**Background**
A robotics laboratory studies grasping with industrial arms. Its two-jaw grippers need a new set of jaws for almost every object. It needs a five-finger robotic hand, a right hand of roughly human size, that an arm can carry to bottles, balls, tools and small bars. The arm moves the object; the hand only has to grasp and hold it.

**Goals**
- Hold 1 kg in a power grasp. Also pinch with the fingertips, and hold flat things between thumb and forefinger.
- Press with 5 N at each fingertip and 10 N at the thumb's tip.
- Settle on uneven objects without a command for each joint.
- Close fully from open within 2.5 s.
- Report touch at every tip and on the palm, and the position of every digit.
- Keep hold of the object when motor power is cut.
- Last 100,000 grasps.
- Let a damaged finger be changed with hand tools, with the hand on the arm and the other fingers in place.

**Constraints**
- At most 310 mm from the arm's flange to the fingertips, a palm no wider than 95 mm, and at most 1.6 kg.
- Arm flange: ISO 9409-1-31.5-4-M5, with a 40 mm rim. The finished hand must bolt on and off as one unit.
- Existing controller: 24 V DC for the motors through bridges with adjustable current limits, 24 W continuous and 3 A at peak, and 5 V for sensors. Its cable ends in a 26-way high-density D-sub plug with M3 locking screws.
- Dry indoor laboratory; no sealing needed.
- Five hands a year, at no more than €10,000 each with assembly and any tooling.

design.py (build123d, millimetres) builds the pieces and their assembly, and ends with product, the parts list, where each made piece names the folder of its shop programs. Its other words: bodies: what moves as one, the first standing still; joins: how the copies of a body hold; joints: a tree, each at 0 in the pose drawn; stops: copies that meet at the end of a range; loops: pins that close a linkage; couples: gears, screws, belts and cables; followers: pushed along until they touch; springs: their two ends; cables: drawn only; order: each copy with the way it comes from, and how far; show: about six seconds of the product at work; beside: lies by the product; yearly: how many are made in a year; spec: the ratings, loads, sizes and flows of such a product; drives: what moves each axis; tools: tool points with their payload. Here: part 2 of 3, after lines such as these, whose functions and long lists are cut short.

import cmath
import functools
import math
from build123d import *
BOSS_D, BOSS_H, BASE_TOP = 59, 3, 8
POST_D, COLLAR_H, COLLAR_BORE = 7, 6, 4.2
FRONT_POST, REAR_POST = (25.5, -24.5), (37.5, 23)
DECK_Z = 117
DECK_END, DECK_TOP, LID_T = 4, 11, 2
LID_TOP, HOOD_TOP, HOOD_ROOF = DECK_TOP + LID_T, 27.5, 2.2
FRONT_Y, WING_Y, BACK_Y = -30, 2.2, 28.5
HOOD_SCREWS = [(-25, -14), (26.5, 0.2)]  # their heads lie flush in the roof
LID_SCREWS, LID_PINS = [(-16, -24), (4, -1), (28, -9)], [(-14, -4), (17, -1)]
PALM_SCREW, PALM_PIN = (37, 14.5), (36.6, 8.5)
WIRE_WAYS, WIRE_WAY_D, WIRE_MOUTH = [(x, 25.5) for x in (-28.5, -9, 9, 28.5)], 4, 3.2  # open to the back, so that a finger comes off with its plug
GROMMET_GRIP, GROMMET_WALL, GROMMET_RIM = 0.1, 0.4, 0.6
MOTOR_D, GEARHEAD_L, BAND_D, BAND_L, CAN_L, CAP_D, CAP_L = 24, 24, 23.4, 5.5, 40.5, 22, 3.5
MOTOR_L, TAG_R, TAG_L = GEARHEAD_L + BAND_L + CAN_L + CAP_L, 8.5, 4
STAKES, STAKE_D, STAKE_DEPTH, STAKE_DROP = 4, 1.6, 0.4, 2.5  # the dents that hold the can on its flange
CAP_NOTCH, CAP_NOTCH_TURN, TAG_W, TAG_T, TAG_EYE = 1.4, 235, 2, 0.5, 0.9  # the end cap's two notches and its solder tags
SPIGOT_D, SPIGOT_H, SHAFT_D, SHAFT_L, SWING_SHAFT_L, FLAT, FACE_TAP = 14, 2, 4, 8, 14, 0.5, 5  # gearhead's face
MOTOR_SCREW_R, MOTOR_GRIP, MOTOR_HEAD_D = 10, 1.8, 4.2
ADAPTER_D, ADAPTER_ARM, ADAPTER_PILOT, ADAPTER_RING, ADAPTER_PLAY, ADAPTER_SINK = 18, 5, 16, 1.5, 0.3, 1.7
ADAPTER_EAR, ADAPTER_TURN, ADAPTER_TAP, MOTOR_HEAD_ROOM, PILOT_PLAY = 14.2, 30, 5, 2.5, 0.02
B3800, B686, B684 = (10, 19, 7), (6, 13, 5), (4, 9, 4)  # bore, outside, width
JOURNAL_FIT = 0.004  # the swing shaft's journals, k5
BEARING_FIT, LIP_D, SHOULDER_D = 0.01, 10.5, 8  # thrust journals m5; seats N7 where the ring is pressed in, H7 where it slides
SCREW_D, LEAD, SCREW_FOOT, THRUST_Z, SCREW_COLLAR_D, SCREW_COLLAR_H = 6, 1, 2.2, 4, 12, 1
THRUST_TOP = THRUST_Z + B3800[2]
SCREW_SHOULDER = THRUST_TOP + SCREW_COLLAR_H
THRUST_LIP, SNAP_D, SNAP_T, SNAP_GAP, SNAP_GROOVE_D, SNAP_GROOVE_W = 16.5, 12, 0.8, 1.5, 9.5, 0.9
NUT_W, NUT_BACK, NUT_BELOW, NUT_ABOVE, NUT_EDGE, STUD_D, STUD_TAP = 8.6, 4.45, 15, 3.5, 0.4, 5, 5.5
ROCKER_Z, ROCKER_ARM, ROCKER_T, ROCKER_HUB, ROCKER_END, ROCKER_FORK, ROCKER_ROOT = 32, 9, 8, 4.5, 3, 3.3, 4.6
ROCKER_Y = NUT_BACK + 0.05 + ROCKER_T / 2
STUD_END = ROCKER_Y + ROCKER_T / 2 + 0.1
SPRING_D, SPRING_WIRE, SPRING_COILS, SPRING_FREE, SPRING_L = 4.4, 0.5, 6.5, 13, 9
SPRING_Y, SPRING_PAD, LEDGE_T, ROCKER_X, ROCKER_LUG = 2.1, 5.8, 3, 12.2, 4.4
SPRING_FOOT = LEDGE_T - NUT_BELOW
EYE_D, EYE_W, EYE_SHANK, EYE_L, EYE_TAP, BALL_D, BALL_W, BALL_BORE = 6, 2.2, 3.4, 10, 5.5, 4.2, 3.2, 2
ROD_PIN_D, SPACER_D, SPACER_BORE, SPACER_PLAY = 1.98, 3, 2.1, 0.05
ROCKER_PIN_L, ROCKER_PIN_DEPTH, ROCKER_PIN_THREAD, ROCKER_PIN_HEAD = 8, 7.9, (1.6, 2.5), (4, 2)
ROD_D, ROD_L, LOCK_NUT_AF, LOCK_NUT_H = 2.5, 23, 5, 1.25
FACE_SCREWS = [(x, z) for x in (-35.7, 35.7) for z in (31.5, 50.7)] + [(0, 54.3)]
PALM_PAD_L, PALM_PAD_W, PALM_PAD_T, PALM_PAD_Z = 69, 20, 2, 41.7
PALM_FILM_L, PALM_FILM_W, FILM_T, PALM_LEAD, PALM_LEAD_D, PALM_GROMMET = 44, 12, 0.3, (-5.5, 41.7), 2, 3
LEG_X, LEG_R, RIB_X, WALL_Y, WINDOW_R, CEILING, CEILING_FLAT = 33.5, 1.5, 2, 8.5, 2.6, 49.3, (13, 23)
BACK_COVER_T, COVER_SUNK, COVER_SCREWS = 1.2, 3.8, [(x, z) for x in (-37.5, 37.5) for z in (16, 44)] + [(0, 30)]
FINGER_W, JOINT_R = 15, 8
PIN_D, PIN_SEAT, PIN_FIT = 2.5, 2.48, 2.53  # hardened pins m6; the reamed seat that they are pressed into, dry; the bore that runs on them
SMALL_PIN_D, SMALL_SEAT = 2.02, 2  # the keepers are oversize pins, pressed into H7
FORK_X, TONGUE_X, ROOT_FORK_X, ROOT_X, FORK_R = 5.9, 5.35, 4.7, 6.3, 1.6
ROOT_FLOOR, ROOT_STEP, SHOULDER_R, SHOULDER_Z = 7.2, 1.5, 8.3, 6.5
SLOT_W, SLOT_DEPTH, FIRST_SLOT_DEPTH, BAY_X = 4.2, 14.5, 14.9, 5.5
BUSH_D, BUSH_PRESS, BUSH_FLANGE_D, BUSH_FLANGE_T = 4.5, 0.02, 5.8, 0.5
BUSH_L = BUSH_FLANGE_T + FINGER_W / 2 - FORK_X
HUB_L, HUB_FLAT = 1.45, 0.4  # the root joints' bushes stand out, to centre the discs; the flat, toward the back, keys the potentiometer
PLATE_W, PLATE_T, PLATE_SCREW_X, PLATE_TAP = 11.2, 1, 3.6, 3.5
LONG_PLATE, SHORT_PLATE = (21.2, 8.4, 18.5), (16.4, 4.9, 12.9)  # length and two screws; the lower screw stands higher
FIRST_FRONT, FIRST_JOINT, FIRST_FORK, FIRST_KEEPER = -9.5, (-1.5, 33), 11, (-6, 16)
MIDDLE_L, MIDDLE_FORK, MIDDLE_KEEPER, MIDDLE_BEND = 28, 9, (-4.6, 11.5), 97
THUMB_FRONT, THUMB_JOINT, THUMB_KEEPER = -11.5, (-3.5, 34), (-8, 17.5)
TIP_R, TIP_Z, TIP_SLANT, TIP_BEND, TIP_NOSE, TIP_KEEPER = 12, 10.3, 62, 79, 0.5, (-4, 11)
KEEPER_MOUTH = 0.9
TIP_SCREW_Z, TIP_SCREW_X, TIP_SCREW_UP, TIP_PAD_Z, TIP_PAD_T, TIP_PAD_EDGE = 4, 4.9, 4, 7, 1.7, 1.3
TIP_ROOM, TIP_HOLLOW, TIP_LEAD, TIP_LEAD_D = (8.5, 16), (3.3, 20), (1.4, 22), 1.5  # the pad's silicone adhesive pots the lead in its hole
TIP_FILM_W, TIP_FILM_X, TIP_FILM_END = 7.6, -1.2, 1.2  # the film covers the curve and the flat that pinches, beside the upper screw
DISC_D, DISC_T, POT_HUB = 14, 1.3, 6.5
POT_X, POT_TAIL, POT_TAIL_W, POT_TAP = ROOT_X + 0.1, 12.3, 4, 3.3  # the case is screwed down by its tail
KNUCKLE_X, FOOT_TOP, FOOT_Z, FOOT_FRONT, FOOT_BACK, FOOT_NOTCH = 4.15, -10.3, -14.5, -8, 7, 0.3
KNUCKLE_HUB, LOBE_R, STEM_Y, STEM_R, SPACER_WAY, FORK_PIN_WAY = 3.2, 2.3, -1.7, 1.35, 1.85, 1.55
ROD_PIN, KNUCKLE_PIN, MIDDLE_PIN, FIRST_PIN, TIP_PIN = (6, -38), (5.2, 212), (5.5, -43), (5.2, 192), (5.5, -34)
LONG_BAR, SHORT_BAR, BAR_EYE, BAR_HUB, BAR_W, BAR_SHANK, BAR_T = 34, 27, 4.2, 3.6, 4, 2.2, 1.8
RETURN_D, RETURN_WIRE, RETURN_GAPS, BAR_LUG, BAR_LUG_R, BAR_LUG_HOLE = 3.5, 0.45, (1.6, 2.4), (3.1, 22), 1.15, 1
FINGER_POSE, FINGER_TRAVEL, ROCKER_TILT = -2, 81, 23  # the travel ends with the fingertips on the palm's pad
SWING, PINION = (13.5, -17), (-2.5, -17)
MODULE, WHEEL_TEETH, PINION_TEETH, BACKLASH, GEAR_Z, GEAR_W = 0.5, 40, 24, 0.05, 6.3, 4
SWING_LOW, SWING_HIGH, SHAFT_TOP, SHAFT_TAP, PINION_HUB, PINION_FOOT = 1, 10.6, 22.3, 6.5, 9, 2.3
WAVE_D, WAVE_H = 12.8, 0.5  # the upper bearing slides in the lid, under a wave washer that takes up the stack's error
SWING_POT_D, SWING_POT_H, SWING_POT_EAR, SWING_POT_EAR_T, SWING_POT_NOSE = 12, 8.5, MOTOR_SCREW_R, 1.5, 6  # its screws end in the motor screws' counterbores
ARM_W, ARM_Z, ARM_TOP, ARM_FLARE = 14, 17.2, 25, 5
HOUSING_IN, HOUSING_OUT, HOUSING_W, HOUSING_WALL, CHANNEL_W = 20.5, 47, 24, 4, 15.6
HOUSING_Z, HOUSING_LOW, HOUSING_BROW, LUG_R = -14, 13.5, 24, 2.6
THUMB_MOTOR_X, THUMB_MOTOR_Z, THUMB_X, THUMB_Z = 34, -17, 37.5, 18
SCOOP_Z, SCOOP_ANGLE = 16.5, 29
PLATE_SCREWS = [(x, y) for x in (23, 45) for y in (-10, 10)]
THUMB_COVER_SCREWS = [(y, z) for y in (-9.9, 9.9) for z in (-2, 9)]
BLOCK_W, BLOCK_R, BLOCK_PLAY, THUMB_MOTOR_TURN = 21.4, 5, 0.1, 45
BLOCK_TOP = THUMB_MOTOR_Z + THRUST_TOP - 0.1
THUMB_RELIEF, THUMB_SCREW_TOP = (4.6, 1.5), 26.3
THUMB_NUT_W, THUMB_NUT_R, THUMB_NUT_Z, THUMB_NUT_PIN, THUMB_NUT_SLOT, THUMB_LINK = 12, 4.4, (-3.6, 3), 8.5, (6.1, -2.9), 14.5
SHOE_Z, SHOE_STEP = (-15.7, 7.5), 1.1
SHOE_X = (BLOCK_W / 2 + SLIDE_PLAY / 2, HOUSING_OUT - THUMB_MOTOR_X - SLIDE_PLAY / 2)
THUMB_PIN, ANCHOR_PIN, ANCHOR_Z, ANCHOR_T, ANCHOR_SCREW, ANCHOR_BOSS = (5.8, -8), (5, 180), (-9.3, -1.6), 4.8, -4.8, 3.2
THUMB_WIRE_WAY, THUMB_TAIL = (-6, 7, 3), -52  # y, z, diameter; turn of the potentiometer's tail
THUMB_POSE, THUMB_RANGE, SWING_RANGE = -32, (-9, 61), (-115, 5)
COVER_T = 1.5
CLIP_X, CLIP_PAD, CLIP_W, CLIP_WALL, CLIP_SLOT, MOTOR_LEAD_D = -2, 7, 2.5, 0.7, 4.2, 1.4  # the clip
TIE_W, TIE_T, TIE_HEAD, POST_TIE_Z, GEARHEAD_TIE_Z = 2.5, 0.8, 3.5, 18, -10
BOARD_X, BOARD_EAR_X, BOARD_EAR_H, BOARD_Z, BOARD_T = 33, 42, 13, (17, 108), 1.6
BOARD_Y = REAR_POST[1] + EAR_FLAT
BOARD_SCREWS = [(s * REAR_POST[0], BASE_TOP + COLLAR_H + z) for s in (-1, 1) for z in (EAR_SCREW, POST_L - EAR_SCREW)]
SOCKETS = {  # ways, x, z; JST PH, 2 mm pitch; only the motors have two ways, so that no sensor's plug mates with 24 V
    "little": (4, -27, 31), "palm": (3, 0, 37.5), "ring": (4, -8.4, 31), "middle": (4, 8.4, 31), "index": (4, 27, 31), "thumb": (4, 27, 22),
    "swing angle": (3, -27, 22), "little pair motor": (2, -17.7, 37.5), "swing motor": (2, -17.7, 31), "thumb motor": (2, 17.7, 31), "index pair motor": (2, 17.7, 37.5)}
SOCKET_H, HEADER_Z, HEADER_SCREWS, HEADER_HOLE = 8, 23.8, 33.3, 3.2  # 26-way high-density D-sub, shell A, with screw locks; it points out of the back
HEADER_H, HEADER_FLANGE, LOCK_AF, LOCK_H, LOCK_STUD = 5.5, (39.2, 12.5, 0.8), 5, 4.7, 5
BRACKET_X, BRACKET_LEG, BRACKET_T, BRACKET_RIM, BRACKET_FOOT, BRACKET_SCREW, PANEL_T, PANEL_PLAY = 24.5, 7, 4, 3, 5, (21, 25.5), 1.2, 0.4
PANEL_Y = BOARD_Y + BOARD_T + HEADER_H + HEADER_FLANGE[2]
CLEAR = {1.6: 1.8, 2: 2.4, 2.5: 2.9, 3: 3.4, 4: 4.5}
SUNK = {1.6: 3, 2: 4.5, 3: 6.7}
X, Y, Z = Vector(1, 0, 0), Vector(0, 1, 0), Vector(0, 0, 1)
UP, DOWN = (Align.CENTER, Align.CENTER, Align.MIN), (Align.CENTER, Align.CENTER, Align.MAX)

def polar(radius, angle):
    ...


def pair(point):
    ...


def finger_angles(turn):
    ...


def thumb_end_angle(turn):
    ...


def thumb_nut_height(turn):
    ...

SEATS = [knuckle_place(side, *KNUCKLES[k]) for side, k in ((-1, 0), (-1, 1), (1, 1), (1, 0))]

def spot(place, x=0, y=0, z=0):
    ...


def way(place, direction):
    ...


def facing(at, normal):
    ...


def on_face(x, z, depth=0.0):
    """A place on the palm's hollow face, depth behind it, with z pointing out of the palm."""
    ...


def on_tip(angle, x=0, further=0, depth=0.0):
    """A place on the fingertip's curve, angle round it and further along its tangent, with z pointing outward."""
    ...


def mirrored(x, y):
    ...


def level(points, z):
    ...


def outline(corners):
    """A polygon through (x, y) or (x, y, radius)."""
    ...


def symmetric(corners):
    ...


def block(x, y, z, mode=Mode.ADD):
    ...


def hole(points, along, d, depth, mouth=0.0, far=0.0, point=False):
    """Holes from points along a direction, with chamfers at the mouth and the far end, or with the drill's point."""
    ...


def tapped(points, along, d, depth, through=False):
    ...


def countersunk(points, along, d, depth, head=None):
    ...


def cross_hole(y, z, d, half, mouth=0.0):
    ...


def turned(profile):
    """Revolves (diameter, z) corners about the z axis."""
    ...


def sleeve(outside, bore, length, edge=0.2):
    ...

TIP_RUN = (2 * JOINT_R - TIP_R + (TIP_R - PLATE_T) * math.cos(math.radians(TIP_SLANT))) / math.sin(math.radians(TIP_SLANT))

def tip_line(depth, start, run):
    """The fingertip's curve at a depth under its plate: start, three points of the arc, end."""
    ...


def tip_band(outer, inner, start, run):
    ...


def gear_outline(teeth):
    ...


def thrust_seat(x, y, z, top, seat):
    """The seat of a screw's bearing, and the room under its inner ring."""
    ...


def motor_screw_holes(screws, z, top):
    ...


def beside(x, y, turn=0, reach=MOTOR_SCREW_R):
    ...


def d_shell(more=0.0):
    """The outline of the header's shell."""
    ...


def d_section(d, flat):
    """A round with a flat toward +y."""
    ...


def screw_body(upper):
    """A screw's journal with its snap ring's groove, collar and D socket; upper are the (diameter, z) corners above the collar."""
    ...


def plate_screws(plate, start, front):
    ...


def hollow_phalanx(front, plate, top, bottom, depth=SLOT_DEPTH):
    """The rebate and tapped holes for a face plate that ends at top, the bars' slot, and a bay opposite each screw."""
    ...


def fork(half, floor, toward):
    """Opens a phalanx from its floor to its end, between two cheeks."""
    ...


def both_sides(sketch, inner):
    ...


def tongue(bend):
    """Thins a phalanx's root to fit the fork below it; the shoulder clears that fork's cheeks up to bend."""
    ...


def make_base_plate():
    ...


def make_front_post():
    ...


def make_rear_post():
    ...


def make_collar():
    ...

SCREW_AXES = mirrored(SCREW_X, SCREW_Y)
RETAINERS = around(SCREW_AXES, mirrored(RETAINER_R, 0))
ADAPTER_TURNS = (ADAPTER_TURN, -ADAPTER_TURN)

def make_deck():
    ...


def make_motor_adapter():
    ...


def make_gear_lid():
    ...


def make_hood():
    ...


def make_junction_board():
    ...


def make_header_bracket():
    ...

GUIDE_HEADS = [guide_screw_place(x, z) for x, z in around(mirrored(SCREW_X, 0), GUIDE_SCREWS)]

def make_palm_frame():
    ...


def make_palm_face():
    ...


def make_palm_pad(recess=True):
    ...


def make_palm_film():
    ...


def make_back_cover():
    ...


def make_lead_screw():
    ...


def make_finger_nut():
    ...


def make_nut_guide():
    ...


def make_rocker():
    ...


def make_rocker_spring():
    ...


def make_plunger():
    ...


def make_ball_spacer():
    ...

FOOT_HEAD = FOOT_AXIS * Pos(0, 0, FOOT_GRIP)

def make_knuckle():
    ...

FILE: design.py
def first_phalanx(front, joint, floor, plate, keeper, root_pin, root_seat, top_pin=None, depth=SLOT_DEPTH):
    top, heel = complex(*joint), complex(front, ROOT_STEP)
    back = polar(JOINT_R, math.degrees(cmath.phase(top)) - 90)
    under = cmath.rect(JOINT_R, cmath.phase(heel) + math.acos(JOINT_R / abs(heel)))
    with BuildPart() as phalanx:
        with BuildSketch(Plane.YZ):
            with BuildLine():
                Line(pair(back), pair(top + back))
                ThreePointArc(pair(top + back), pair(top + JOINT_R * 1j), pair(top - JOINT_R))
                Polyline(pair(top - JOINT_R), pair(heel), pair(under))
                ThreePointArc(pair(under), (0, -JOINT_R), pair(back))
            make_face()
        extrude(amount=FINGER_W / 2, both=True)
        with BuildSketch() as step:
            Circle(DISC_D / 2 + 0.2)
            add(outline([(-15, -10), (15, -10), (15, ROOT_STEP), (-15, ROOT_STEP)]))
        both_sides(step.sketch, ROOT_X)
        fork(ROOT_FORK_X, ROOT_FLOOR, -1)
        fork(FORK_X, joint[1] - floor, 1)
        hollow_phalanx(front, plate, joint[1] - floor, ROOT_FLOOR + 1, depth)
        cross_hole(0, 0, BUSH_D, ROOT_X)
        cross_hole(*joint, BUSH_D, FINGER_W / 2, 0.2)
        cross_hole(*keeper, SMALL_SEAT, FINGER_W / 2, KEEPER_MOUTH)
        cross_hole(*pair(polar(*root_pin)), root_seat, ROOT_X, 0.2)
        if top_pin:
            cross_hole(*pair(top + polar(*top_pin)), PIN_SEAT, FINGER_W / 2, 0.2)
    return phalanx.part


def make_first_phalanx():
    return first_phalanx(FIRST_FRONT, FIRST_JOINT, FIRST_FORK, LONG_PLATE, FIRST_KEEPER, ROD_PIN, BALL_BORE, FIRST_PIN, FIRST_SLOT_DEPTH)


def make_thumb_phalanx():
    return first_phalanx(THUMB_FRONT, THUMB_JOINT, MIDDLE_FORK, SHORT_PLATE, THUMB_KEEPER, THUMB_PIN, PIN_SEAT)


def make_middle_phalanx():
    floor = MIDDLE_L - MIDDLE_FORK
    with BuildPart() as phalanx:
        with BuildSketch(Plane.YZ):
            with Locations((0, MIDDLE_L / 2)):
                SlotCenterToCenter(MIDDLE_L, 2 * JOINT_R, rotation=90)
            SlotArc(Edge.make_circle(FIRST_PIN[0], start_angle=FIRST_PIN[1] - MIDDLE_BEND - 3, end_angle=FIRST_PIN[1]), 2 * FORK_PIN_WAY, mode=Mode.SUBTRACT)
            chin = polar(*FIRST_PIN).real
            add(outline([(-10, -10), (chin, -10), (chin, floor - SHORT_PLATE[0]), (-10, floor - SHORT_PLATE[0])]), mode=Mode.SUBTRACT)
        extrude(amount=FINGER_W / 2, both=True)
        tongue(MIDDLE_BEND)
        fork(FORK_X, floor, 1)
        hollow_phalanx(-JOINT_R, SHORT_PLATE, floor, 9.3)
        extrude(Plane.XZ * symmetric([(SLOT_W / 2, -10), (SLOT_W / 2, 0, FORK_R)]), -10, mode=Mode.SUBTRACT)
        cross_hole(0, MIDDLE_L, BUSH_D, FINGER_W / 2, 0.2)
        cross_hole(*MIDDLE_KEEPER, SMALL_SEAT, FINGER_W / 2, KEEPER_MOUTH)
        for point in (0, polar(*MIDDLE_PIN)):
            cross_hole(*pair(point), PIN_SEAT, TONGUE_X, 0.3)
    return phalanx.part


TIP_SCREWS = [on_tip(0, -PLATE_SCREW_X, TIP_SCREW_Z - TIP_Z), on_tip(TIP_SLANT, TIP_SCREW_X, TIP_SCREW_UP)]


def make_tip_phalanx():
    line = tip_line(PLATE_T, -math.sqrt(JOINT_R ** 2 - (JOINT_R - PLATE_T) ** 2), TIP_RUN)
    with BuildPart() as phalanx:
        with BuildSketch(Plane.YZ):
            with BuildLine():
                Line(*line[:2])
                ThreePointArc(*line[1:4])
                Polyline(*line[3:], (JOINT_R, 0))
                ThreePointArc((JOINT_R, 0), (0, -JOINT_R), line[0])
            make_face()
        extrude(amount=FINGER_W / 2, both=True)
        tongue(TIP_BEND)
        room = symmetric([(SLOT_W / 2, -10), (SLOT_W / 2, TIP_ROOM[0]), (BAY_X, TIP_ROOM[0], FORK_R), (BAY_X, TIP_ROOM[1], FORK_R),
                          (TIP_HOLLOW[0], TIP_ROOM[1]), (*TIP_HOLLOW, FORK_R)])
        extrude(Plane.XZ.offset(JOINT_R) * room, -SLOT_DEPTH, mode=Mode.SUBTRACT)
        extrude(Plane.XZ * symmetric([(SLOT_W / 2, -10), (SLOT_W / 2, 0, FORK_R)]), -10, mode=Mode.SUBTRACT)
        cross_hole(*TIP_KEEPER, SMALL_SEAT, FINGER_W / 2, KEEPER_MOUTH)
        for point in (0, polar(*TIP_PIN)):
            cross_hole(*pair(point), PIN_SEAT, TONGUE_X, 0.3)
        for place in TIP_SCREWS:
            tapped([spot(place, z=-PLATE_T)], way(place, -Z), 1.6, PLATE_TAP)
    return phalanx.part


def face_plate(plate):
    with BuildPart() as sheet:
        block((-PLATE_W / 2, PLATE_W / 2), (0, plate[0]), (0, PLATE_T))
        countersunk([(x, z, PLATE_T) for x, _, z in plate_screws(plate, 0, 0)], -Z, 1.6, PLATE_T)
    return sheet.part


def make_long_face_plate():
    return face_plate(LONG_PLATE)


def make_short_face_plate():
    return face_plate(SHORT_PLATE)


def make_tip_plate():
    with BuildPart() as plate:
        extrude(tip_band(0, PLATE_T, TIP_NOSE, TIP_RUN), FINGER_W / 2, both=True)
        both_sides(outline([(-10, 0), (0, 0), (0, TIP_PAD_Z), (-10, TIP_PAD_Z)]), PLATE_W / 2)
        for place in TIP_SCREWS:
            countersunk([place.position], way(place, -Z), 1.6, PLATE_T)
        place = on_tip(TIP_LEAD[1], TIP_LEAD[0])
        hole([place.position], way(place, -Z), TIP_LEAD_D, PLATE_T + 0.2)
    return plate.part


def make_tip_pad(recess=True):
    with BuildPart() as pad:
        extrude(tip_band(-TIP_PAD_T, 0, TIP_PAD_Z, TIP_RUN), FINGER_W / 2, both=True)
        outer = [p.position for p in (on_tip(0, 0, -1, -TIP_PAD_T), on_tip(TIP_SLANT / 2, 0, 0, -TIP_PAD_T), on_tip(TIP_SLANT, 0, 1, -TIP_PAD_T))]
        rim = [e for f in pad.faces() if min(f.distance_to(p) for p in outer) < 0.01 for e in f.edges()]
        fillet([e for e in rim if sum(e.is_same(other) for other in rim) == 1], TIP_PAD_EDGE)
        if recess:
            extrude(Pos(TIP_FILM_X, 0) * tip_band(-FILM_T, 1, TIP_PAD_Z + 1.5, TIP_RUN - TIP_FILM_END + 0.3), TIP_FILM_W / 2 + 0.3, both=True, mode=Mode.SUBTRACT)
            hole([spot(TIP_SCREWS[1], z=-0.2)], way(TIP_SCREWS[1], Z), SUNK[1.6], TIP_PAD_T + 1)
    return pad.part


def make_tip_film():
    with BuildPart() as film:
        extrude(Pos(TIP_FILM_X, 0) * tip_band(-FILM_T, 0, TIP_PAD_Z + 2, TIP_RUN - TIP_FILM_END), TIP_FILM_W / 2, both=True)
    return film.part


def bar(length, lug=None):
    with BuildPart() as link:
        with BuildSketch(Plane.YZ) as shank:
            with Locations((0, 0), (0, length)):
                Circle(BAR_EYE / 2)
            with Locations((0, length / 2)):
                Rectangle(BAR_SHANK, length)
            if lug:
                add(outline([(0, lug[1] - BAR_LUG_R), (lug[0], lug[1] - BAR_LUG_R), (lug[0], lug[1] + BAR_LUG_R), (0, lug[1] + BAR_LUG_R)]))
                with Locations(lug):
                    Circle(BAR_LUG_R)
            fillet([v for v in shank.vertices() if abs(abs(v.X) - BAR_SHANK / 2) < 0.01], FORK_R)
        extrude(amount=BAR_T / 2, both=True)
        with BuildSketch(Plane.YZ):
            with Locations((0, 0), (0, length)):
                Circle(BAR_HUB / 2)
        extrude(amount=BAR_W / 2, both=True)
        for z in (0, length):
            cross_hole(0, z, PIN_FIT, BAR_W / 2, 0.2)
        if lug:
            cross_hole(*lug, BAR_LUG_HOLE, BAR_T / 2)
    return link.part


def make_long_bar():
    return bar(LONG_BAR, BAR_LUG)


def make_thumb_bar():
    return bar(LONG_BAR)


def make_short_bar():
    return bar(SHORT_BAR)


def make_thumb_link():
    return bar(THUMB_LINK)


def flanged_bush(length):
    outside = BUSH_D + BUSH_PRESS
    turned([(PIN_FIT, 0), (BUSH_FLANGE_D, 0), (BUSH_FLANGE_D, BUSH_FLANGE_T), (outside, BUSH_FLANGE_T), (outside, length - 0.2), (outside - 0.4, length),
            (PIN_FIT + 0.4, length), (PIN_FIT, length - 0.2)])


def make_bush():
    with BuildPart() as bush:
        flanged_bush(BUSH_L)
    return bush.part


def make_hub_bush():
    with BuildPart() as bush:
        flanged_bush(BUSH_L + HUB_L)
        block((-BUSH_D, BUSH_D), (BUSH_D / 2 - HUB_FLAT, BUSH_D), (BUSH_L, BUSH_L + HUB_L), Mode.SUBTRACT)
    return bush.part


def make_knuckle_cap():
    with BuildPart() as cap:
        sleeve(DISC_D, BUSH_D, DISC_T)
    return cap.part


# ---- Thumb swing and housing
ARM_HUB_Z = SWING_HIGH + B686[2]


def make_swing_shaft():
    low, top, journal, end = SWING_LOW + B686[2], SHAFT_TOP, B686[0] + JOURNAL_FIT, B686[0] - BEARING_FIT
    with BuildPart() as shaft:
        turned([(0, SWING_LOW), (journal - 0.6, SWING_LOW), (journal, SWING_LOW + 0.3), (journal, low), (SHOULDER_D, low), (SHOULDER_D, SWING_HIGH), (journal, SWING_HIGH),
                (journal, ARM_HUB_Z - 0.3), (end, ARM_HUB_Z), (end, top - 0.3), (end - 0.6, top), (0, top)])
        extrude(Plane.XY.offset(GEAR_Z) * gear_outline(WHEEL_TEETH), GEAR_W)
        block((-5, FLAT - B686[0] / 2), (-5, 5), (ARM_Z, top), Mode.SUBTRACT)
        tapped([(0, 0, top)], -Z, 3, SHAFT_TAP)
    return shaft.part


PINION_SET_SCREW, PINION_TEETH_Z = (PINION_FOOT + GEAR_Z) / 2, (GEAR_Z - 0.2, GEAR_Z + GEAR_W + 0.2)


def make_pinion():
    with BuildPart() as pinion:
        extrude(Plane.XY.offset(PINION_TEETH_Z[0]) * gear_outline(PINION_TEETH), PINION_TEETH_Z[1] - PINION_TEETH_Z[0])
        turned([(0, PINION_FOOT), (PINION_HUB - 0.6, PINION_FOOT), (PINION_HUB, PINION_FOOT + 0.3), (PINION_HUB, GEAR_Z), (0, GEAR_Z)])
        hole([(0, 0, PINION_FOOT)], Z, SHAFT_D, DECK_TOP, 0.3)
        tapped([(0, PINION_HUB / 2, PINION_SET_SCREW)], -Y, 2.5, PINION_HUB / 2, through=True)
    return pinion.part


CHANNEL_IN = HOUSING_IN + HOUSING_WALL
ARM_SET_SCREW = (ARM_Z + SHAFT_TOP) / 2
SCOOP = Plane((CHANNEL_IN, 0, SCOOP_Z), Y, (math.cos(math.radians(SCOOP_ANGLE)), 0, math.sin(math.radians(SCOOP_ANGLE))))


def bearing_block(play=0.0):
    with BuildSketch(Plane.XY.offset(HOUSING_Z)) as plan:
        with Locations((THUMB_MOTOR_X, 0)):
            RectangleRounded(BLOCK_W + 2 * play, BLOCK_W + 2 * play, BLOCK_R + play)
    return plan.sketch


def make_thumb_housing():
    half, arm = HOUSING_W / 2, ARM_W / 2
    with BuildPart() as housing:
        with BuildSketch(Plane.XZ) as side:
            add(outline([(HOUSING_IN, HOUSING_Z), (HOUSING_OUT, HOUSING_Z), (HOUSING_OUT, HOUSING_LOW), (HOUSING_BROW, ARM_TOP), (HOUSING_IN, ARM_TOP)]))
            with Locations((THUMB_X, THUMB_Z)):
                Circle(LUG_R)
            fillet([v for v in side.vertices() if abs(math.dist((v.X, v.Y), (THUMB_X, THUMB_Z)) - LUG_R) < 0.01 and abs(v.Y - THUMB_Z) > 0.01], 3.2)
        extrude(amount=half, both=True)
        with BuildSketch(Plane.XY.offset(ARM_Z)):
            Circle(arm)
            flare = [(0, arm), (HOUSING_IN, arm, ARM_FLARE - 0.1), (HOUSING_IN, half), (HOUSING_BROW, half)]
            add(outline(flare + [(c[0], -c[1], *c[2:]) for c in reversed(flare)]))
        extrude(amount=ARM_TOP - ARM_Z)
        with Locations((0, 0, ARM_HUB_Z)):
            Cylinder(SHOULDER_D / 2, ARM_Z - ARM_HUB_Z, align=UP)
        block((CHANNEL_IN, 60), (-CHANNEL_W / 2, CHANNEL_W / 2), (HOUSING_Z, ARM_TOP), Mode.SUBTRACT)
        extrude(bearing_block(BLOCK_PLAY), THUMB_MOTOR_Z + THRUST_TOP - HOUSING_Z, mode=Mode.SUBTRACT)
        with Locations(SCOOP):
            Box(CHANNEL_W, 30, 15, align=UP, mode=Mode.SUBTRACT)
        hole([(0, 0, ARM_HUB_Z)], Z, B686[0], SHAFT_TOP + 0.6 - ARM_HUB_Z, 0.2)
        countersunk([(0, 0, ARM_TOP)], -Z, 3, 3)
        tapped([(-arm, 0, ARM_SET_SCREW)], X, 3, arm, through=True)
        hole([(THUMB_X, half, THUMB_Z)], -Y, PIN_SEAT, HOUSING_W, 0.3)
        hole([(CHANNEL_IN, 0, THUMB_Z + ANCHOR_SCREW)], -X, CLEAR[2.5], HOUSING_WALL)
        hole([(CHANNEL_IN, *THUMB_WIRE_WAY[:2])], -X, THUMB_WIRE_WAY[2], HOUSING_WALL)
        tapped(level(PLATE_SCREWS, HOUSING_Z), Z, 2, 6)
        tapped([(HOUSING_OUT, y, z) for y, z in THUMB_COVER_SCREWS], -X, 1.6, PLATE_TAP)
    return housing.part


def make_motor_plate():
    half, notch, slide = HOUSING_W / 2, THUMB_NUT_W / 2 + FORK_R, THUMB_MOTOR_X + BLOCK_W / 2
    side = [(HOUSING_IN, half), (HOUSING_OUT, half), (HOUSING_OUT, notch), (slide, notch, FORK_R)]
    with BuildPart() as plate:
        extrude(Plane.XY.offset(THUMB_MOTOR_Z) * outline(side + [(c[0], -c[1], *c[2:]) for c in reversed(side)]), HOUSING_Z - THUMB_MOTOR_Z)
        extrude(bearing_block(), BLOCK_TOP - HOUSING_Z)
        hole([(THUMB_MOTOR_X, 0, THUMB_MOTOR_Z)], Z, SPIGOT_D, THRUST_Z, mouth=0.3)
        thrust_seat(THUMB_MOTOR_X, 0, THUMB_MOTOR_Z, BLOCK_TOP, B3800[1] + BEARING_FIT)
        motor_screw_holes(beside(THUMB_MOTOR_X, 0, THUMB_MOTOR_TURN), THUMB_MOTOR_Z, BLOCK_TOP)
        hole(level(PLATE_SCREWS, THUMB_MOTOR_Z), Z, 2.2, HOUSING_Z - THUMB_MOTOR_Z)
    return plate.part


def make_thumb_cover():
    with BuildPart() as cover:
        block((-HOUSING_W / 2, HOUSING_W / 2), (THUMB_MOTOR_Z, HOUSING_LOW), (0, COVER_T))
        countersunk(level(THUMB_COVER_SCREWS, COVER_T), -Z, 1.6, COVER_T)
    return cover.part


THUMB_THREAD = SCREW_SHOULDER + THUMB_RELIEF[1]
SHOE_STOP = BLOCK_TOP - thumb_nut_height(THUMB_POSE + THUMB_RANGE[0])


def make_thumb_screw():
    with BuildPart() as screw:
        screw_body([(THUMB_RELIEF[0], SCREW_SHOULDER), (THUMB_RELIEF[0], THUMB_THREAD), (SCREW_D, THUMB_THREAD), (SCREW_D, THUMB_SCREW_TOP - 0.6),
                    (SCREW_D - 1.2, THUMB_SCREW_TOP), (0, THUMB_SCREW_TOP)])
    return screw.part


def make_thumb_nut():
    half, (inner, outer), (low, high) = THUMB_NUT_W / 2, SHOE_X, THUMB_NUT_Z
    side = [(-THUMB_NUT_R, THUMB_NUT_R - 0.6, 3.5), (THUMB_NUT_SLOT[0], half), (inner, half)]
    with BuildPart() as nut:
        block(SHOE_X, (-half, half), SHOE_Z)
        ends = nut.edges().filter_by(Axis.Y).sort_by(Axis((0, 0, 0), X + Z))
        chamfer([ends[0], ends[-1]], NUT_EDGE)
        extrude(Plane.XY.offset(low) * outline(side + [(c[0], -c[1], *c[2:]) for c in reversed(side)]), high - low)
        block((inner - SHOE_STEP, inner), (-half, half), (SHOE_STOP, low))
        slot = symmetric([(SLOT_W / 2, THUMB_NUT_SLOT[1], FORK_R), (SLOT_W / 2, SHOE_Z[1] + 1)])
        extrude(Plane.YZ.offset(THUMB_NUT_SLOT[0]) * slot, outer, mode=Mode.SUBTRACT)
        tapped([(0, 0, high)], -Z, SCREW_D, high - low, through=True)
        hole([(THUMB_NUT_PIN, half, 0)], -Y, PIN_SEAT, 2 * half, 0.3)
    return nut.part


def make_bar_anchor():
    wall, pin, boss = CHANNEL_IN - THUMB_X, polar(*ANCHOR_PIN), pair(polar(POT_TAIL, THUMB_TAIL - 90))
    with BuildPart() as anchor:
        with BuildSketch(Plane.YZ):
            with Locations(pair(pin)):
                Circle(LOBE_R)
            add(outline([(wall, ANCHOR_Z[0]), (wall + ANCHOR_T, ANCHOR_Z[0]), pair(pin + polar(LOBE_R, -40)), pair(pin + polar(LOBE_R, 118)), (wall, ANCHOR_Z[1])]))
        extrude(amount=KNUCKLE_X, both=True)
        with BuildSketch(Plane.YZ):
            with Locations(boss):
                Circle(ANCHOR_BOSS / 2)
        extrude(amount=POT_X)
        block((-SLOT_W / 2, SLOT_W / 2), (wall + ANCHOR_T, 0), (-10, 10), Mode.SUBTRACT)
        cross_hole(*pair(pin), PIN_SEAT, KNUCKLE_X, 0.2)
        tapped([(POT_X, *boss)], -X, 1.6, POT_TAP)
        tapped([(0, wall, ANCHOR_SCREW)], Y, 2.5, ANCHOR_T, through=True)
    return anchor.part


# ---- Bought parts
def make_gearhead():
    with BuildPart() as case:
        Cylinder(MOTOR_D / 2, GEARHEAD_L, align=DOWN)
        Cylinder(SPIGOT_D / 2 - 0.01, SPIGOT_H - 0.2, align=UP)
        chamfer(case.edges().filter_by(GeomType.CIRCLE).group_by(SortBy.RADIUS)[-1], 0.4)
        hole([(0, 0, SPIGOT_H)], -Z, SHAFT_D + 0.04, 10)
        hole(level(beside(0, 0), 0), -Z, 2, FACE_TAP)
    return case.part


def make_motor_flange():
    with BuildPart() as flange:
        with Locations((0, 0, -GEARHEAD_L)):
            Cylinder(BAND_D / 2, BAND_L, align=DOWN)
    return flange.part


def make_motor():
    top, end = -GEARHEAD_L - BAND_L, CAP_L - MOTOR_L
    with BuildPart() as motor:
        turned([(0, top), (MOTOR_D - 1, top), (MOTOR_D, top - 0.5), (MOTOR_D, end + 0.5), (CAP_D + 1, end), (0, end)])
        with Locations((0, 0, top - STAKE_DROP)), PolarLocations(MOTOR_D / 2, STAKES, start_angle=20):
            Cylinder(STAKE_D / 2, 2 * STAKE_DEPTH, rotation=(0, 90, 0), mode=Mode.SUBTRACT)
    return motor.part


def make_motor_cap():
    end = -MOTOR_L
    with BuildPart() as cap:
        turned([(0, end + CAP_L), (CAP_D + 1, end + CAP_L), (CAP_D + 1, end + 1), (CAP_D - 1, end), (0, end)])
        with Locations((0, 0, end + CAP_L)), PolarLocations((CAP_D + 1) / 2, 2, start_angle=CAP_NOTCH_TURN):
            Box(CAP_NOTCH, CAP_NOTCH, CAP_NOTCH, align=DOWN, mode=Mode.SUBTRACT)
        with Locations(*level(mirrored(TAG_R, 0), end)):
            Box(TAG_W, TAG_T, TAG_L, align=DOWN)
        hole(level(mirrored(TAG_R, -TAG_T / 2), end - TAG_L + TAG_W / 2), Y, TAG_EYE, TAG_T)
    return cap.part


def make_motor_shaft(length):
    with BuildPart() as shaft:
        turned([(0, -7.9), (SHAFT_D - 0.02, -7.9), (SHAFT_D - 0.02, length - 0.3), (SHAFT_D - 0.6, length), (0, length)])
        block((-2, 2), (SHAFT_D / 2 - FLAT, 3), (SPIGOT_H, length), Mode.SUBTRACT)
    return shaft.part


def make_ring(bearing, outer):
    bore, outside, width = bearing
    race = bore + 0.32 * (outside - bore)
    with BuildPart() as ring:
        if outer:
            turned([(outside, 0), (outside, width), (outside - 0.3 * (outside - bore), width), (outside - 0.3 * (outside - bore), width - 0.3), (race + 0.06, width - 0.3),
                    (race + 0.06, 0.3), (outside - 0.3 * (outside - bore), 0.3), (outside - 0.3 * (outside - bore), 0)])
        else:
            turned([(bore, 0), (race, 0), (race, width), (bore, width)])
    return ring.part


def make_snap_ring():
    with BuildPart() as ring:
        with BuildSketch():
            Circle(SNAP_D / 2)
            Circle(SNAP_GROOVE_D / 2, mode=Mode.SUBTRACT)
            Rectangle(SNAP_GAP, SNAP_D, align=(Align.CENTER, Align.MIN), mode=Mode.SUBTRACT)
        extrude(amount=SNAP_T)
    return ring.part


def make_wave_washer():
    with BuildPart() as washer:
        Cylinder(WAVE_D / 2, WAVE_H, align=UP)
        Hole(LIP_D / 2)
    return washer.part


def make_rod_eye():
    with BuildPart() as eye:
        with BuildSketch(Plane.YZ):
            Circle(EYE_D / 2)
        extrude(amount=EYE_W / 2, both=True)
        turned([(0, -2), (EYE_W - 0.2, -2), (EYE_SHANK, EYE_TAP - EYE_L), (EYE_SHANK, -EYE_L), (0, -EYE_L)])
        Sphere(BALL_D / 2 + 0.02, mode=Mode.SUBTRACT)
        hole([(0, 0, -EYE_L)], Z, ROD_D, EYE_TAP)
    return eye.part


def make_rod_ball():
    with BuildPart() as ball:
        Sphere(BALL_D / 2)
        Box(BALL_D + 1, BALL_D + 1, BALL_W, mode=Mode.INTERSECT)
        Hole(BALL_BORE / 2)
    return ball.part


def make_rocker_pin():
    (d, length), (head, height) = ROCKER_PIN_THREAD, ROCKER_PIN_HEAD
    with BuildPart() as screw:
        turned([(0, -length), (d - 0.4, -length), (d, 0.2 - length), (d, 0), (ROD_PIN_D, 0), (ROD_PIN_D, ROCKER_PIN_L), (head, ROCKER_PIN_L),
                (head, ROCKER_PIN_L + height - 0.2), (head - 0.4, ROCKER_PIN_L + height), (0, ROCKER_PIN_L + height)])
        with BuildSketch(Plane.XY.offset(ROCKER_PIN_L + height)):
            RegularPolygon(0.75, 6, major_radius=False)
        extrude(amount=-1.2, mode=Mode.SUBTRACT)
    return screw.part

def make_return_spring(span):
    """Close coils between crossed hooks: one lies round the knuckle's pin at the origin, the other in the lug's hole, span above it."""
    bend, wire = (RETURN_D - RETURN_WIRE) / 2, RETURN_WIRE / 2 - 0.01
    low, high = RETURN_GAPS[0], span - RETURN_GAPS[1]
    bottom = RETURN_D / 2 - RETURN_WIRE - PIN_D / 2
    top = span - BAR_LUG_HOLE / 2 - math.sqrt((bend - wire) ** 2 - (BAR_T / 2) ** 2)
    with BuildPart() as spring:
        with Locations((0, 0, low)):
            Cylinder(RETURN_D / 2, high - low, align=UP)
            Cylinder(RETURN_D / 2 - RETURN_WIRE, high - low, align=UP, mode=Mode.SUBTRACT)
        for root, centre, out, turn in ((low, bottom, Y, -X), (high, top, X, -Y)):
            with BuildSketch(Plane.XY.offset(centre)) as section:
                with Locations(out * bend):
                    Circle(wire)
            extrude(amount=root - centre)
            revolve(section.sketch, Axis((0, 0, centre), turn), 180)
    return spring.part


def make_lead_clip():
    """A pad on the motor's end cap, and a jaw that is open toward -y."""
    half, roof, floor = CLIP_SLOT / 2, MOTOR_LEAD_D / 2 - TAG_L, -MOTOR_LEAD_D / 2 - TAG_L
    back, front = half + CLIP_WALL, -half - CLIP_WALL
    jaw = outline([(back, 0), (back, floor - CLIP_WALL, CLIP_WALL), (front, floor - CLIP_WALL), (front, floor), (-half, floor + 0.3), (-half, floor),
                   (half, floor), (half, roof), (front, roof), (front, 0)])
    with BuildPart() as clip:
        Box(CLIP_PAD, CLIP_PAD, CLIP_WALL, align=DOWN)
        extrude(Plane.YZ * jaw, CLIP_W / 2, both=True)
    return clip.part


def make_cable_tie(d, bundle, at, head):
    """A strap round a bar and the bundle that lies against it."""
    centre, spread = polar((d + bundle) / 2, at), math.degrees(math.acos((d - bundle) / (d + bundle)))
    with BuildPart() as tie:
        with BuildSketch():
            for more, mode in ((TIE_T, Mode.ADD), (0, Mode.SUBTRACT)):
                bar_ends, bundle_ends = ([middle + polar(size / 2 + more, at + side * spread) for side in (-1, 1)] for middle, size in ((0, d), (centre, bundle)))
                with BuildLine():
                    ThreePointArc(pair(bar_ends[1]), pair(polar(d / 2 + more, at + 180)), pair(bar_ends[0]))
                    ThreePointArc(pair(bundle_ends[0]), pair(centre + polar(bundle / 2 + more, at)), pair(bundle_ends[1]))
                    for a, b in zip(bar_ends, bundle_ends):
                        Line(pair(a), pair(b))
                make_face(mode=mode)
        extrude(amount=TIE_W / 2, both=True)
        with PolarLocations((d + TIE_HEAD) / 2 + 0.1, 1, start_angle=head):
            Box(TIE_HEAD, TIE_HEAD, TIE_W + 2 * TIE_T)
    return tie.part


def make_joint_pot():
    with BuildPart() as case:
        with BuildSketch(Plane.YZ.offset(POT_X)):
            Circle(DISC_D / 2)
            with Locations((0, -POT_TAIL / 2)):
                SlotCenterToCenter(POT_TAIL, POT_TAIL_W, rotation=90)
            Circle(POT_HUB / 2 + 0.03, mode=Mode.SUBTRACT)
        extrude(amount=DISC_T)
        countersunk([(POT_X + DISC_T, 0, -POT_TAIL)], -X, 1.6, DISC_T)
    return case.part


def make_joint_pot_rotor():
    with BuildPart() as rotor:
        with BuildSketch():
            Circle(POT_HUB / 2)
            add(d_section(BUSH_D, HUB_FLAT), mode=Mode.SUBTRACT)
        extrude(amount=DISC_T)
    return rotor.part


def make_swing_pot():
    with BuildPart() as case:
        with BuildSketch():
            SlotCenterToCenter(2 * SWING_POT_EAR, 4.4, rotation=90)
        extrude(amount=SWING_POT_EAR_T)
        sleeve(SWING_POT_D, 0, SWING_POT_H, 0.4)
        hole([(0, 0, 0)], Z, SWING_POT_NOSE + 0.06, 4)
        hole([(0, s * SWING_POT_EAR, 0) for s in (-1, 1)], Z, 2.2, SWING_POT_EAR_T)
        block((-SWING_POT_D / 2 - 2.5, 0), (-2.5, 2.5), (6, 7))
    return case.part


def make_swing_pot_rotor():
    with BuildPart() as rotor:
        with BuildSketch(Plane.XY.offset(0.2 - LID_T)):
            Circle(SWING_POT_NOSE / 2)
            add(d_section(SHAFT_D - 0.04, FLAT - 0.02), mode=Mode.SUBTRACT)
        extrude(amount=LID_T + 3.7)
    return rotor.part


def make_socket(ways):
    with BuildPart() as socket:
        Box(2 * ways + 1.9, 4.5, SOCKET_H - 2, align=UP)
        Box(2 * ways + 1.4, 3.4, SOCKET_H, align=UP)
    return socket.part


def make_header():
    locks, front = mirrored(HEADER_SCREWS / 2, 0), HEADER_H + HEADER_FLANGE[2]
    with BuildPart() as header:
        with BuildSketch():
            RectangleRounded(27, 10.5, 2)
            with Locations(*locks):
                Circle(2.5)
        extrude(amount=HEADER_H)
        with BuildSketch(Plane.XY.offset(HEADER_H)):
            RectangleRounded(*HEADER_FLANGE[:2], 1)
        extrude(amount=HEADER_FLANGE[2])
        with BuildSketch(Plane.XY.offset(front)):
            add(d_shell())
            add(d_shell(-0.4), mode=Mode.SUBTRACT)
            with Locations(*[(2.29 * (k - (ways - 1) / 2) + shift, y) for ways, shift, y in ((9, 0.57, 1.98), (9, -0.57, 0), (8, -0.57, -1.98)) for k in range(ways)]):
                Circle(0.38)
        extrude(amount=PANEL_T + LOCK_H)
        hole(level(locks, front), -Z, 3, LOCK_STUD)
    return header.part


def make_screw_lock():
    with BuildPart() as lock:
        with BuildSketch():
            RegularPolygon(LOCK_AF / 2, 6, major_radius=False, rotation=30)
        extrude(amount=LOCK_H)
        Cylinder(1.5, LOCK_STUD, align=DOWN)
        hole([(0, 0, LOCK_H)], -Z, 3, LOCK_H - 0.7)
    return lock.part


HEADS = {"ISO4762": {2: (3.8, 2, 1.5), 3: (5.5, 3, 2.5)}, "ISO7380": {2.5: (4.7, 1.4, 1.5), 3: (5.7, 1.65, 2), 4: (7.6, 2.2, 2.5)}, "ISO7045": {2: (4, 1.6, 0)},
         "ISO10642": {2: (4.5, 0, 1.3), 3: (6.7, 0, 2)}, "DIN965": {1.6: (3, 0, 0), 2: (COVER_SUNK, 0, 0)}, "ISO4026": {2.5: (2.5, 0, 1.3), 3: (3, 0, 1.5)}}  # head, its height, key


@functools.cache
def make_screw(name):
    standard, size = name.split()
    d, length = map(float, size[1:].split("x"))
    head, height, key = HEADS[standard][d]
    tops = {"ISO4762": [(d, 0), (head, 0), (head, 0.9 * height), (head - 0.2 * height, height)], "ISO4026": [(d, 0)],
            "ISO7380": [(d, 0), (head, 0), (head, 0.15 * height), (0.8 * head, 0.65 * height), (0.5 * head, height)],
            "ISO7045": [(d, 0), (head, 0), (head, 0.45 * height), (0.6 * head, height)]}
    with BuildPart() as screw:
        turned([(0, -length), (0.8 * d, -length), (d, 0.1 * d - length), *tops.get(standard, [(d, (d - head) / 2), (head, 0)]), (0, height)])
        with BuildSketch(Plane.XY.offset(height)):
            if key:
                RegularPolygon(key / 2, 6, major_radius=False)
            else:
                Rectangle(0.9 * d, 0.25 * d)
                Rectangle(0.25 * d, 0.9 * d)
        extrude(amount=-0.4 * d, mode=Mode.SUBTRACT)
    return screw.part


@functools.cache
def make_pin(name):
    with BuildPart() as pin:
        sleeve(SMALL_PINS.get(name, PIN_D), 0, PINS[name])
    return pin.part


def make_lock_nut():
    with BuildPart() as nut:
        with BuildSketch():
            RegularPolygon(LOCK_NUT_AF / 2, 6, major_radius=False, rotation=30)
            Circle(ROD_D / 2, mode=Mode.SUBTRACT)
        extrude(amount=LOCK_NUT_H)
    return nut.part


def make_grommet(hole_d, length):
    bore, stem, rim = hole_d - 2 * GROMMET_WALL, hole_d + GROMMET_GRIP, hole_d + 2 * GROMMET_RIM
    with BuildPart() as grommet:
        turned([(bore, -length), (stem, -length), (stem, 0), (rim, 0), (rim, GROMMET_WALL), (bore, GROMMET_WALL)])
    return grommet.part


def make_washer():
    with BuildPart() as washer:
        Cylinder(3, 0.5, align=UP)
        Hole(1.35)
    return washer.part


def make_rod():
    with BuildPart() as rod:
        Cylinder(ROD_D / 2, ROD_L, align=DOWN)
    return rod.part


# ---- Places
def hinged(place, joint, angle):
    return place * Pos(0, *joint) * Rot(angle, 0, 0)


def pin_place(place, pin):
    return place * Pos(0, *pair(polar(*pin)))


def spanning(a, b):
    """The place of a bar with its lower eye at a and its upper eye at b."""
    return Plane(a.position, way(a, X), b.position - a.position).location


def across(place, length):
    """The place of a pin that lies centred on a joint's axis."""
    return place * Rot(0, 90, 0) * Pos(0, 0, -length / 2)


def rod_end(at, other, bore):
    shank = (at - other).normalized()
    return Plane(at, bore - shank * bore.dot(shank), shank).location


FINGERS, PAIRS = ["little", "ring", "middle", "index"], ["little pair", "index pair"]
DECK = Pos(0, 0, DECK_Z)
MIDDLE_POSE, TIP_POSE = finger_angles(FINGER_POSE)
knuckles = [DECK * seat for seat in SEATS]
firsts = [hinged(k, (0, 0), FINGER_POSE) for k in knuckles]
middles = [hinged(f, FIRST_JOINT, MIDDLE_POSE) for f in firsts]
arm = DECK * Pos(*SWING)
thumb_root = arm * Pos(THUMB_X, 0, THUMB_Z) * Rot(0, 0, -90)
thumb = hinged(thumb_root, (0, 0), THUMB_POSE)
tips = [hinged(m, (0, MIDDLE_L), TIP_POSE) for m in middles] + [hinged(thumb, THUMB_JOINT, thumb_end_angle(THUMB_POSE))]
roots = firsts + [thumb]

screws = [DECK * Pos(x, y) for x, y in SCREW_AXES]
nuts = [s * Pos(0, 0, ROCKER_Z) for s in screws]
rockers = [n * Pos(0, ROCKER_Y, 0) for n in nuts]
springs = [n * Pos(x, y, SPRING_FOOT) for n in nuts for x, y in mirrored(ROCKER_ARM, SPRING_Y)]
plungers = [s * Pos(0, 0, SPRING_L) * Rot(180, 0, 0) for s in springs]
rod_feet = [r * Pos(x, 0, 0) * Rot(0, 0, 90) for r in rockers for x in (-ROCKER_ARM, ROCKER_ARM)]
rod_heads = [pin_place(f, ROD_PIN) for f in firsts]
rod_eyes = [[rod_end(a.position, b.position, way(a, X)) for a, b in ((foot, head), (head, foot))] for foot, head in zip(rod_feet, rod_heads)]
rod_spans = [(head.position - foot.position).length for foot, head in zip(rod_feet, rod_heads)]

pinion = DECK * Pos(*PINION) * Rot(0, 0, 180 / PINION_TEETH)
thumb_motor = arm * Pos(THUMB_MOTOR_X, 0, THUMB_MOTOR_Z)
thumb_screw = thumb_motor * Rot(0, 0, -90)
thumb_nut = arm * Pos(THUMB_MOTOR_X, 0, thumb_nut_height(THUMB_POSE))
link_foot, link_head = thumb_nut * Pos(THUMB_NUT_PIN, 0, 0) * Rot(0, 0, -90), pin_place(thumb, THUMB_PIN)
motors = [s * Pos(0, 0, ADAPTER_SINK - MOTOR_GRIP) for s in screws] + [DECK * Pos(*PINION) * Rot(0, 0, 90), thumb_motor]
adapters = [m * Rot(0, 0, turn) for m, turn in zip(motors, ADAPTER_TURNS)]
gearheads = [a * Rot(0, 0, 90) for a in adapters] + [motors[2], thumb_motor * Rot(0, 0, THUMB_MOTOR_TURN)]
shafts = motors[:2] + [thumb_screw]
thrust_bearings = [s * Pos(0, 0, THRUST_Z) for s in screws + [thumb_screw]]
lead_clip = thumb_motor * Pos(CLIP_X, 0, -MOTOR_L)
swing_bearings = [arm * Pos(0, 0, z) for z in (SWING_LOW, SWING_HIGH)]

long_feet = [pin_place(k, KNUCKLE_PIN) for k in knuckles] + [pin_place(thumb_root, ANCHOR_PIN)]
long_heads = [pin_place(m, MIDDLE_PIN) for m in middles] + [pin_place(tips[4], TIP_PIN)]
long_bars = [spanning(a, b) for a, b in zip(long_feet, long_heads)]
lugs = [b * Pos(0, *BAR_LUG) for b in long_bars[:4]]
RETURN_SPAN = (lugs[0].position - knuckles[0].position).length
short_feet = [pin_place(f * Pos(0, *FIRST_JOINT), FIRST_PIN) for f in firsts]
short_heads = [pin_place(t, TIP_PIN) for t in tips[:4]]
long_plates = [f * Pos(0, FIRST_FRONT + PLATE_T, FIRST_JOINT[1] - FIRST_FORK - LONG_PLATE[0]) * Rot(90, 0, 0) for f in firsts]
short_plates = [p * Pos(0, front + PLATE_T, length - MIDDLE_FORK - SHORT_PLATE[0]) * Rot(90, 0, 0)
                for p, front, length in [(m, -JOINT_R, MIDDLE_L) for m in middles] + [(thumb, THUMB_FRONT, THUMB_JOINT[1])]]
pots = [k * Rot(0, 0, 180) for k in knuckles] + [thumb_root * Rot(THUMB_TAIL, 0, 0)]
posts = [Pos(x, y) for x, y in mirrored(*FRONT_POST) + mirrored(*REAR_POST)]
post_tie = posts[1] * Pos(0, 0, POST_TIE_Z)
board = Plane((0, BOARD_Y, sum(BOARD_Z) / 2), -X, Y).location
sockets = {name: Pos(x, BOARD_Y, z) * Rot(90, 0, 0) for name, (_, x, z) in SOCKETS.items()}
header = board * Pos(0, HEADER_Z - sum(BOARD_Z) / 2, BOARD_T)
palm_grommet = DECK * on_face(*PALM_LEAD, PALM_GROMMET) * Rot(180, 0, 0)
back_cover = DECK * Plane((0, BACK_Y, 0), -X, Y).location
thumb_cover = arm * Plane.YZ.offset(HOUSING_OUT).location

FASTENERS = {
    "Base screw": "ISO7380 M4x16", "Post screw": "ISO4762 M3x16", "Palm screw": "ISO4762 M3x10", "Hood screw": "ISO10642 M3x25", "Lid screw": "ISO10642 M2x6",
    "Face screw": "ISO10642 M2x6", "Cover screw": "DIN965 M2x6", "Motor screw": "ISO4762 M2x6", "Housing screw": "ISO4762 M2x8", "Pot screw": "ISO7045 M2x4",
    "Knuckle screw": "ISO7380 M3x10", "Bracket screw": "ISO7380 M3x10", "Adapter screw": "ISO4762 M2x6", "Rocker screw": "ISO7380 M2.5x5", "Anchor screw": "ISO7380 M2.5x8",
    "Board screw": "ISO7380 M2.5x6", "Arm screw": "ISO10642 M3x8", "Arm set screw": "ISO4026 M3x4", "Set screw": "ISO4026 M2.5x3",
    "Plate screw": "DIN965 M1.6x4", "Tip screw": "DIN965 M1.6x4", "Thumb cover screw": "DIN965 M1.6x4", "Tail screw": "DIN965 M1.6x4",
    "Retainer screw": "ISO7380 M2.5x6", "Guide screw": "ISO10642 M2x5"}
SMALL_PINS = {"Keeper pin": SMALL_PIN_D, "Rod pin": ROD_PIN_D}
PINS = {"Knuckle pin": 15, "Joint pin": 15, "Thumb pin": 24, "Anchor pin": 8, "Tongue pin": 10, "Fork pin": 15, "Link pin": 12, "Nut pin": 12, "Lid pin": 8, "Palm pin": 8,
        "Keeper pin": 14, "Rod pin": 12}


def screw(name, place):
    return place * make_screw(FASTENERS[name])


def pin(name, place):
    return across(place, PINS[name]) * make_pin(name)


def bush_places(place, fork_x, further=0.0):
    return [place * Rot(0, side * 90, 0) * Pos(0, 0, fork_x - BUSH_FLANGE_T + further) for side in (-1, 1)]


def disc_places(k):
    """The places of a digit's potentiometer rotor and of its cap, on the hubs; the thumb has them the other way round."""
    return bush_places(roots[k], ROOT_FORK_X, BUSH_L)[::1 if k < 4 else -1]


def copies(places, piece):
    return [place * piece for place in places]


if __name__ == "__main__":
    gearhead, flange, motor, end_cap = make_gearhead(), make_motor_flange(), make_motor(), make_motor_cap()
    assembly = Compound(children=[
        Location() * make_base_plate(),  # Base plate-1
        *copies([p * Pos(0, 0, BASE_TOP + COLLAR_H) for p in posts[:2]], make_front_post()),  # Front post
        *copies([p * Pos(0, 0, BASE_TOP + COLLAR_H) for p in posts[2:]], make_rear_post()),  # Rear post
        *copies([p * Pos(0, 0, z) for z in (BASE_TOP, DECK_Z - COLLAR_H) for p in posts], make_collar()),  # Collar
        *[screw("Base screw", p * facing((0, 0, BOSS_H), -Z)) for p in posts],  # Base screw
        *[screw("Post screw", p * DECK * Pos(0, 0, DECK_END)) for p in posts[2:]],  # Post screw
        board * make_junction_board(),  # Junction board-1
        *[screw("Board screw", facing((x, BOARD_Y + BOARD_T, z), Y)) for x, z in BOARD_SCREWS],  # Board screw
        *copies([sockets[n] for n in SOCKETS if SOCKETS[n][0] == 2], make_socket(2)),  # Two-way socket
        *copies([sockets[n] for n in SOCKETS if SOCKETS[n][0] == 3], make_socket(3)),  # Three-way socket
        *copies([sockets[n] for n in SOCKETS if SOCKETS[n][0] == 4], make_socket(4)),  # Four-way socket
        header * make_header(),  # Header-1
        Location() * make_header_bracket(),  # Header bracket-1
        *copies([facing((x, PANEL_Y + PANEL_T, z), Y) for x, z in mirrored(HEADER_SCREWS / 2, HEADER_Z)], make_screw_lock()),  # Screw lock
        *[screw("Bracket screw", facing((x, y, BOSS_H), -Z)) for x, y in mirrored(*BRACKET_SCREW)],  # Bracket screw
        DECK * make_deck(),  # Deck-1
        *copies([DECK * Pos(x, y, DECK_END) for x, y in WIRE_WAYS], make_grommet(WIRE_WAY_D, DECK_END + 0.5)),  # Cable grommet
        DECK * Pos(0, 0, DECK_TOP) * make_gear_lid(),  # Gear lid-1
        *copies([DECK * Pos(x, y, LID_TOP - PINS["Lid pin"]) for x, y in LID_PINS], make_pin("Lid pin")),  # Lid pin
        *[screw("Lid screw", DECK * Pos(x, y, LID_TOP)) for x, y in LID_SCREWS],  # Lid screw
        DECK * Pos(0, 0, LID_TOP) * make_hood(),  # Hood-1
        *[screw("Hood screw", DECK * Pos(x, y, HOOD_TOP)) for x, y in HOOD_SCREWS],  # Hood screw
        *copies([gearheads[k] for k in (0, 1, 3)], gearhead),  # Gearhead
        *copies(shafts, make_motor_shaft(SHAFT_L)),  # Gearhead shaft
        *copies([motors[k] for k in (0, 1, 3)], flange),  # Motor flange
        *copies([motors[k] for k in (0, 1, 3)], motor),  # Motor
        *copies([motors[k] for k in (0, 1, 3)], end_cap),  # Motor cap
        *copies(adapters, make_motor_adapter()),  # Motor adapter
        *[screw("Adapter screw", a * facing((x, y, 0), -Z)) for a in adapters for x, y in beside(0, 0, 0, ADAPTER_EAR)],  # Adapter screw
        gearheads[2] * gearhead,  # Swing gearhead-1
        pinion * make_motor_shaft(SWING_SHAFT_L),  # Swing gearhead shaft-1
        motors[2] * flange,  # Swing motor flange-1
        motors[2] * motor,  # Swing motor-1
        motors[2] * end_cap,  # Swing motor cap-1
        *[screw("Motor screw", g * Pos(x, y, MOTOR_GRIP)) for g in gearheads for x, y in beside(0, 0)],  # Motor screw
        *copies(thrust_bearings, make_ring(B3800, True)),  # Thrust bearing outer
        *copies(thrust_bearings, make_ring(B3800, False)),  # Thrust bearing inner
        *copies([b * Pos(0, 0, -SNAP_T) for b in thrust_bearings], make_snap_ring()),  # Snap ring
        *copies([DECK * Pos(x, y, DECK_TOP) for x, y in RETAINERS], make_washer()),  # Retainer washer
        *[screw("Retainer screw", DECK * Pos(x, y, DECK_TOP + 0.5)) for x, y in RETAINERS],  # Retainer screw
        *copies(swing_bearings, make_ring(B686, True)),  # Bearing outer
        *copies(swing_bearings, make_ring(B686, False)),  # Bearing inner
        arm * Pos(0, 0, ARM_HUB_Z) * make_wave_washer(),  # Wave washer-1
        *copies([s * Pos(0, 0, CEILING) for s in screws], make_ring(B684, True)),  # Top bearing outer
        *copies([s * Pos(0, 0, CEILING) for s in screws], make_ring(B684, False)),  # Top bearing inner
        *copies(screws, make_lead_screw()),  # Lead screw
        screw("Set screw", pinion * facing((0, SHAFT_D / 2 - FLAT + 3, PINION_SET_SCREW), Y)),  # Set screw-1
        *copies(nuts, make_finger_nut()),  # Finger nut
        *copies([DECK * Pos(x, WALL_Y) for x, _ in SCREW_AXES], make_nut_guide()),  # Nut guide
        *[screw("Guide screw", DECK * place) for place in GUIDE_HEADS],  # Guide screw
        *copies(springs, make_rocker_spring()),  # Rocker spring
        *copies(plungers, make_plunger()),  # Plunger
        *copies([p * Pos(0, 0, SPRING_L + LEDGE_T) for p in plungers], make_lock_nut()),  # Plunger nut
        *copies(rockers, make_rocker()),  # Rocker
        *copies([n * facing((0, STUD_END, 0), Y) for n in nuts], make_washer()),  # Rocker washer
        *[screw("Rocker screw", n * facing((0, STUD_END + 0.5, 0), Y)) for n in nuts],  # Rocker screw
        *copies([p * facing((ROCKER_T / 2 - ROCKER_PIN_DEPTH, 0, 0), X) for p in rod_feet], make_rocker_pin()),  # Rocker pin
        *copies([eyes[k] for k in (0, 1) for eyes in rod_eyes], make_rod_eye()),  # Rod eye
        *copies([p * Rot(0, 90, 0) for p in rod_feet + rod_heads], make_rod_ball()),  # Rod ball
        *copies([p * Rot(0, side * 90, 0) * Pos(0, 0, BALL_W / 2) for p in rod_heads for side in (-1, 1)], make_ball_spacer()),  # Ball spacer
        *copies([eyes[1] * Pos(0, 0, (ROD_L - span) / 2) for eyes, span in zip(rod_eyes, rod_spans)], make_rod()),  # Rod
        *copies([eyes[0] * Pos(0, 0, -EYE_L - LOCK_NUT_H) for eyes in rod_eyes], make_lock_nut()),  # Lock nut
        DECK * make_palm_frame(),  # Palm frame-1
        *copies([DECK * Pos(x, y) for x, y in mirrored(*PALM_PIN)], make_pin("Palm pin")),  # Palm pin
        *[screw("Palm screw", DECK * facing((x, y, 0), -Z)) for x, y in mirrored(*PALM_SCREW)],  # Palm screw
        palm_grommet * make_grommet(PALM_LEAD_D, PALM_GROMMET - 0.2),  # Palm grommet-1
        DECK * make_palm_face(),  # Palm face-1
        *[screw("Face screw", DECK * on_face(x, z)) for x, z in FACE_SCREWS],  # Face screw
        DECK * Pos(0, 0, PALM_PAD_Z) * make_palm_film(),  # Palm sensor-1
        DECK * Pos(0, 0, PALM_PAD_Z) * make_palm_pad(),  # Palm pad-1
        back_cover * make_back_cover(),  # Back cover-1
        *[screw("Cover screw", back_cover * Pos(x, z, BACK_COVER_T)) for x, z in COVER_SCREWS],  # Cover screw
        *copies(knuckles, make_knuckle()),  # Knuckle
        *[screw("Knuckle screw", k * FOOT_HEAD) for k in knuckles],  # Knuckle screw
        *copies(firsts, make_first_phalanx()),  # First phalanx
        *copies(middles, make_middle_phalanx()),  # Middle phalanx
        *copies(tips, make_tip_phalanx()),  # Tip phalanx
        thumb * make_thumb_phalanx(),  # Thumb phalanx-1
        *copies(long_plates, make_long_face_plate()),  # Long face plate
        *copies(short_plates, make_short_face_plate()),  # Short face plate
        *[screw("Plate screw", p * Pos(x, z, PLATE_T)) for places, plate in ((long_plates, LONG_PLATE), (short_plates, SHORT_PLATE)) for p in places for x, _, z in plate_screws(plate, 0, 0)],  # Plate screw
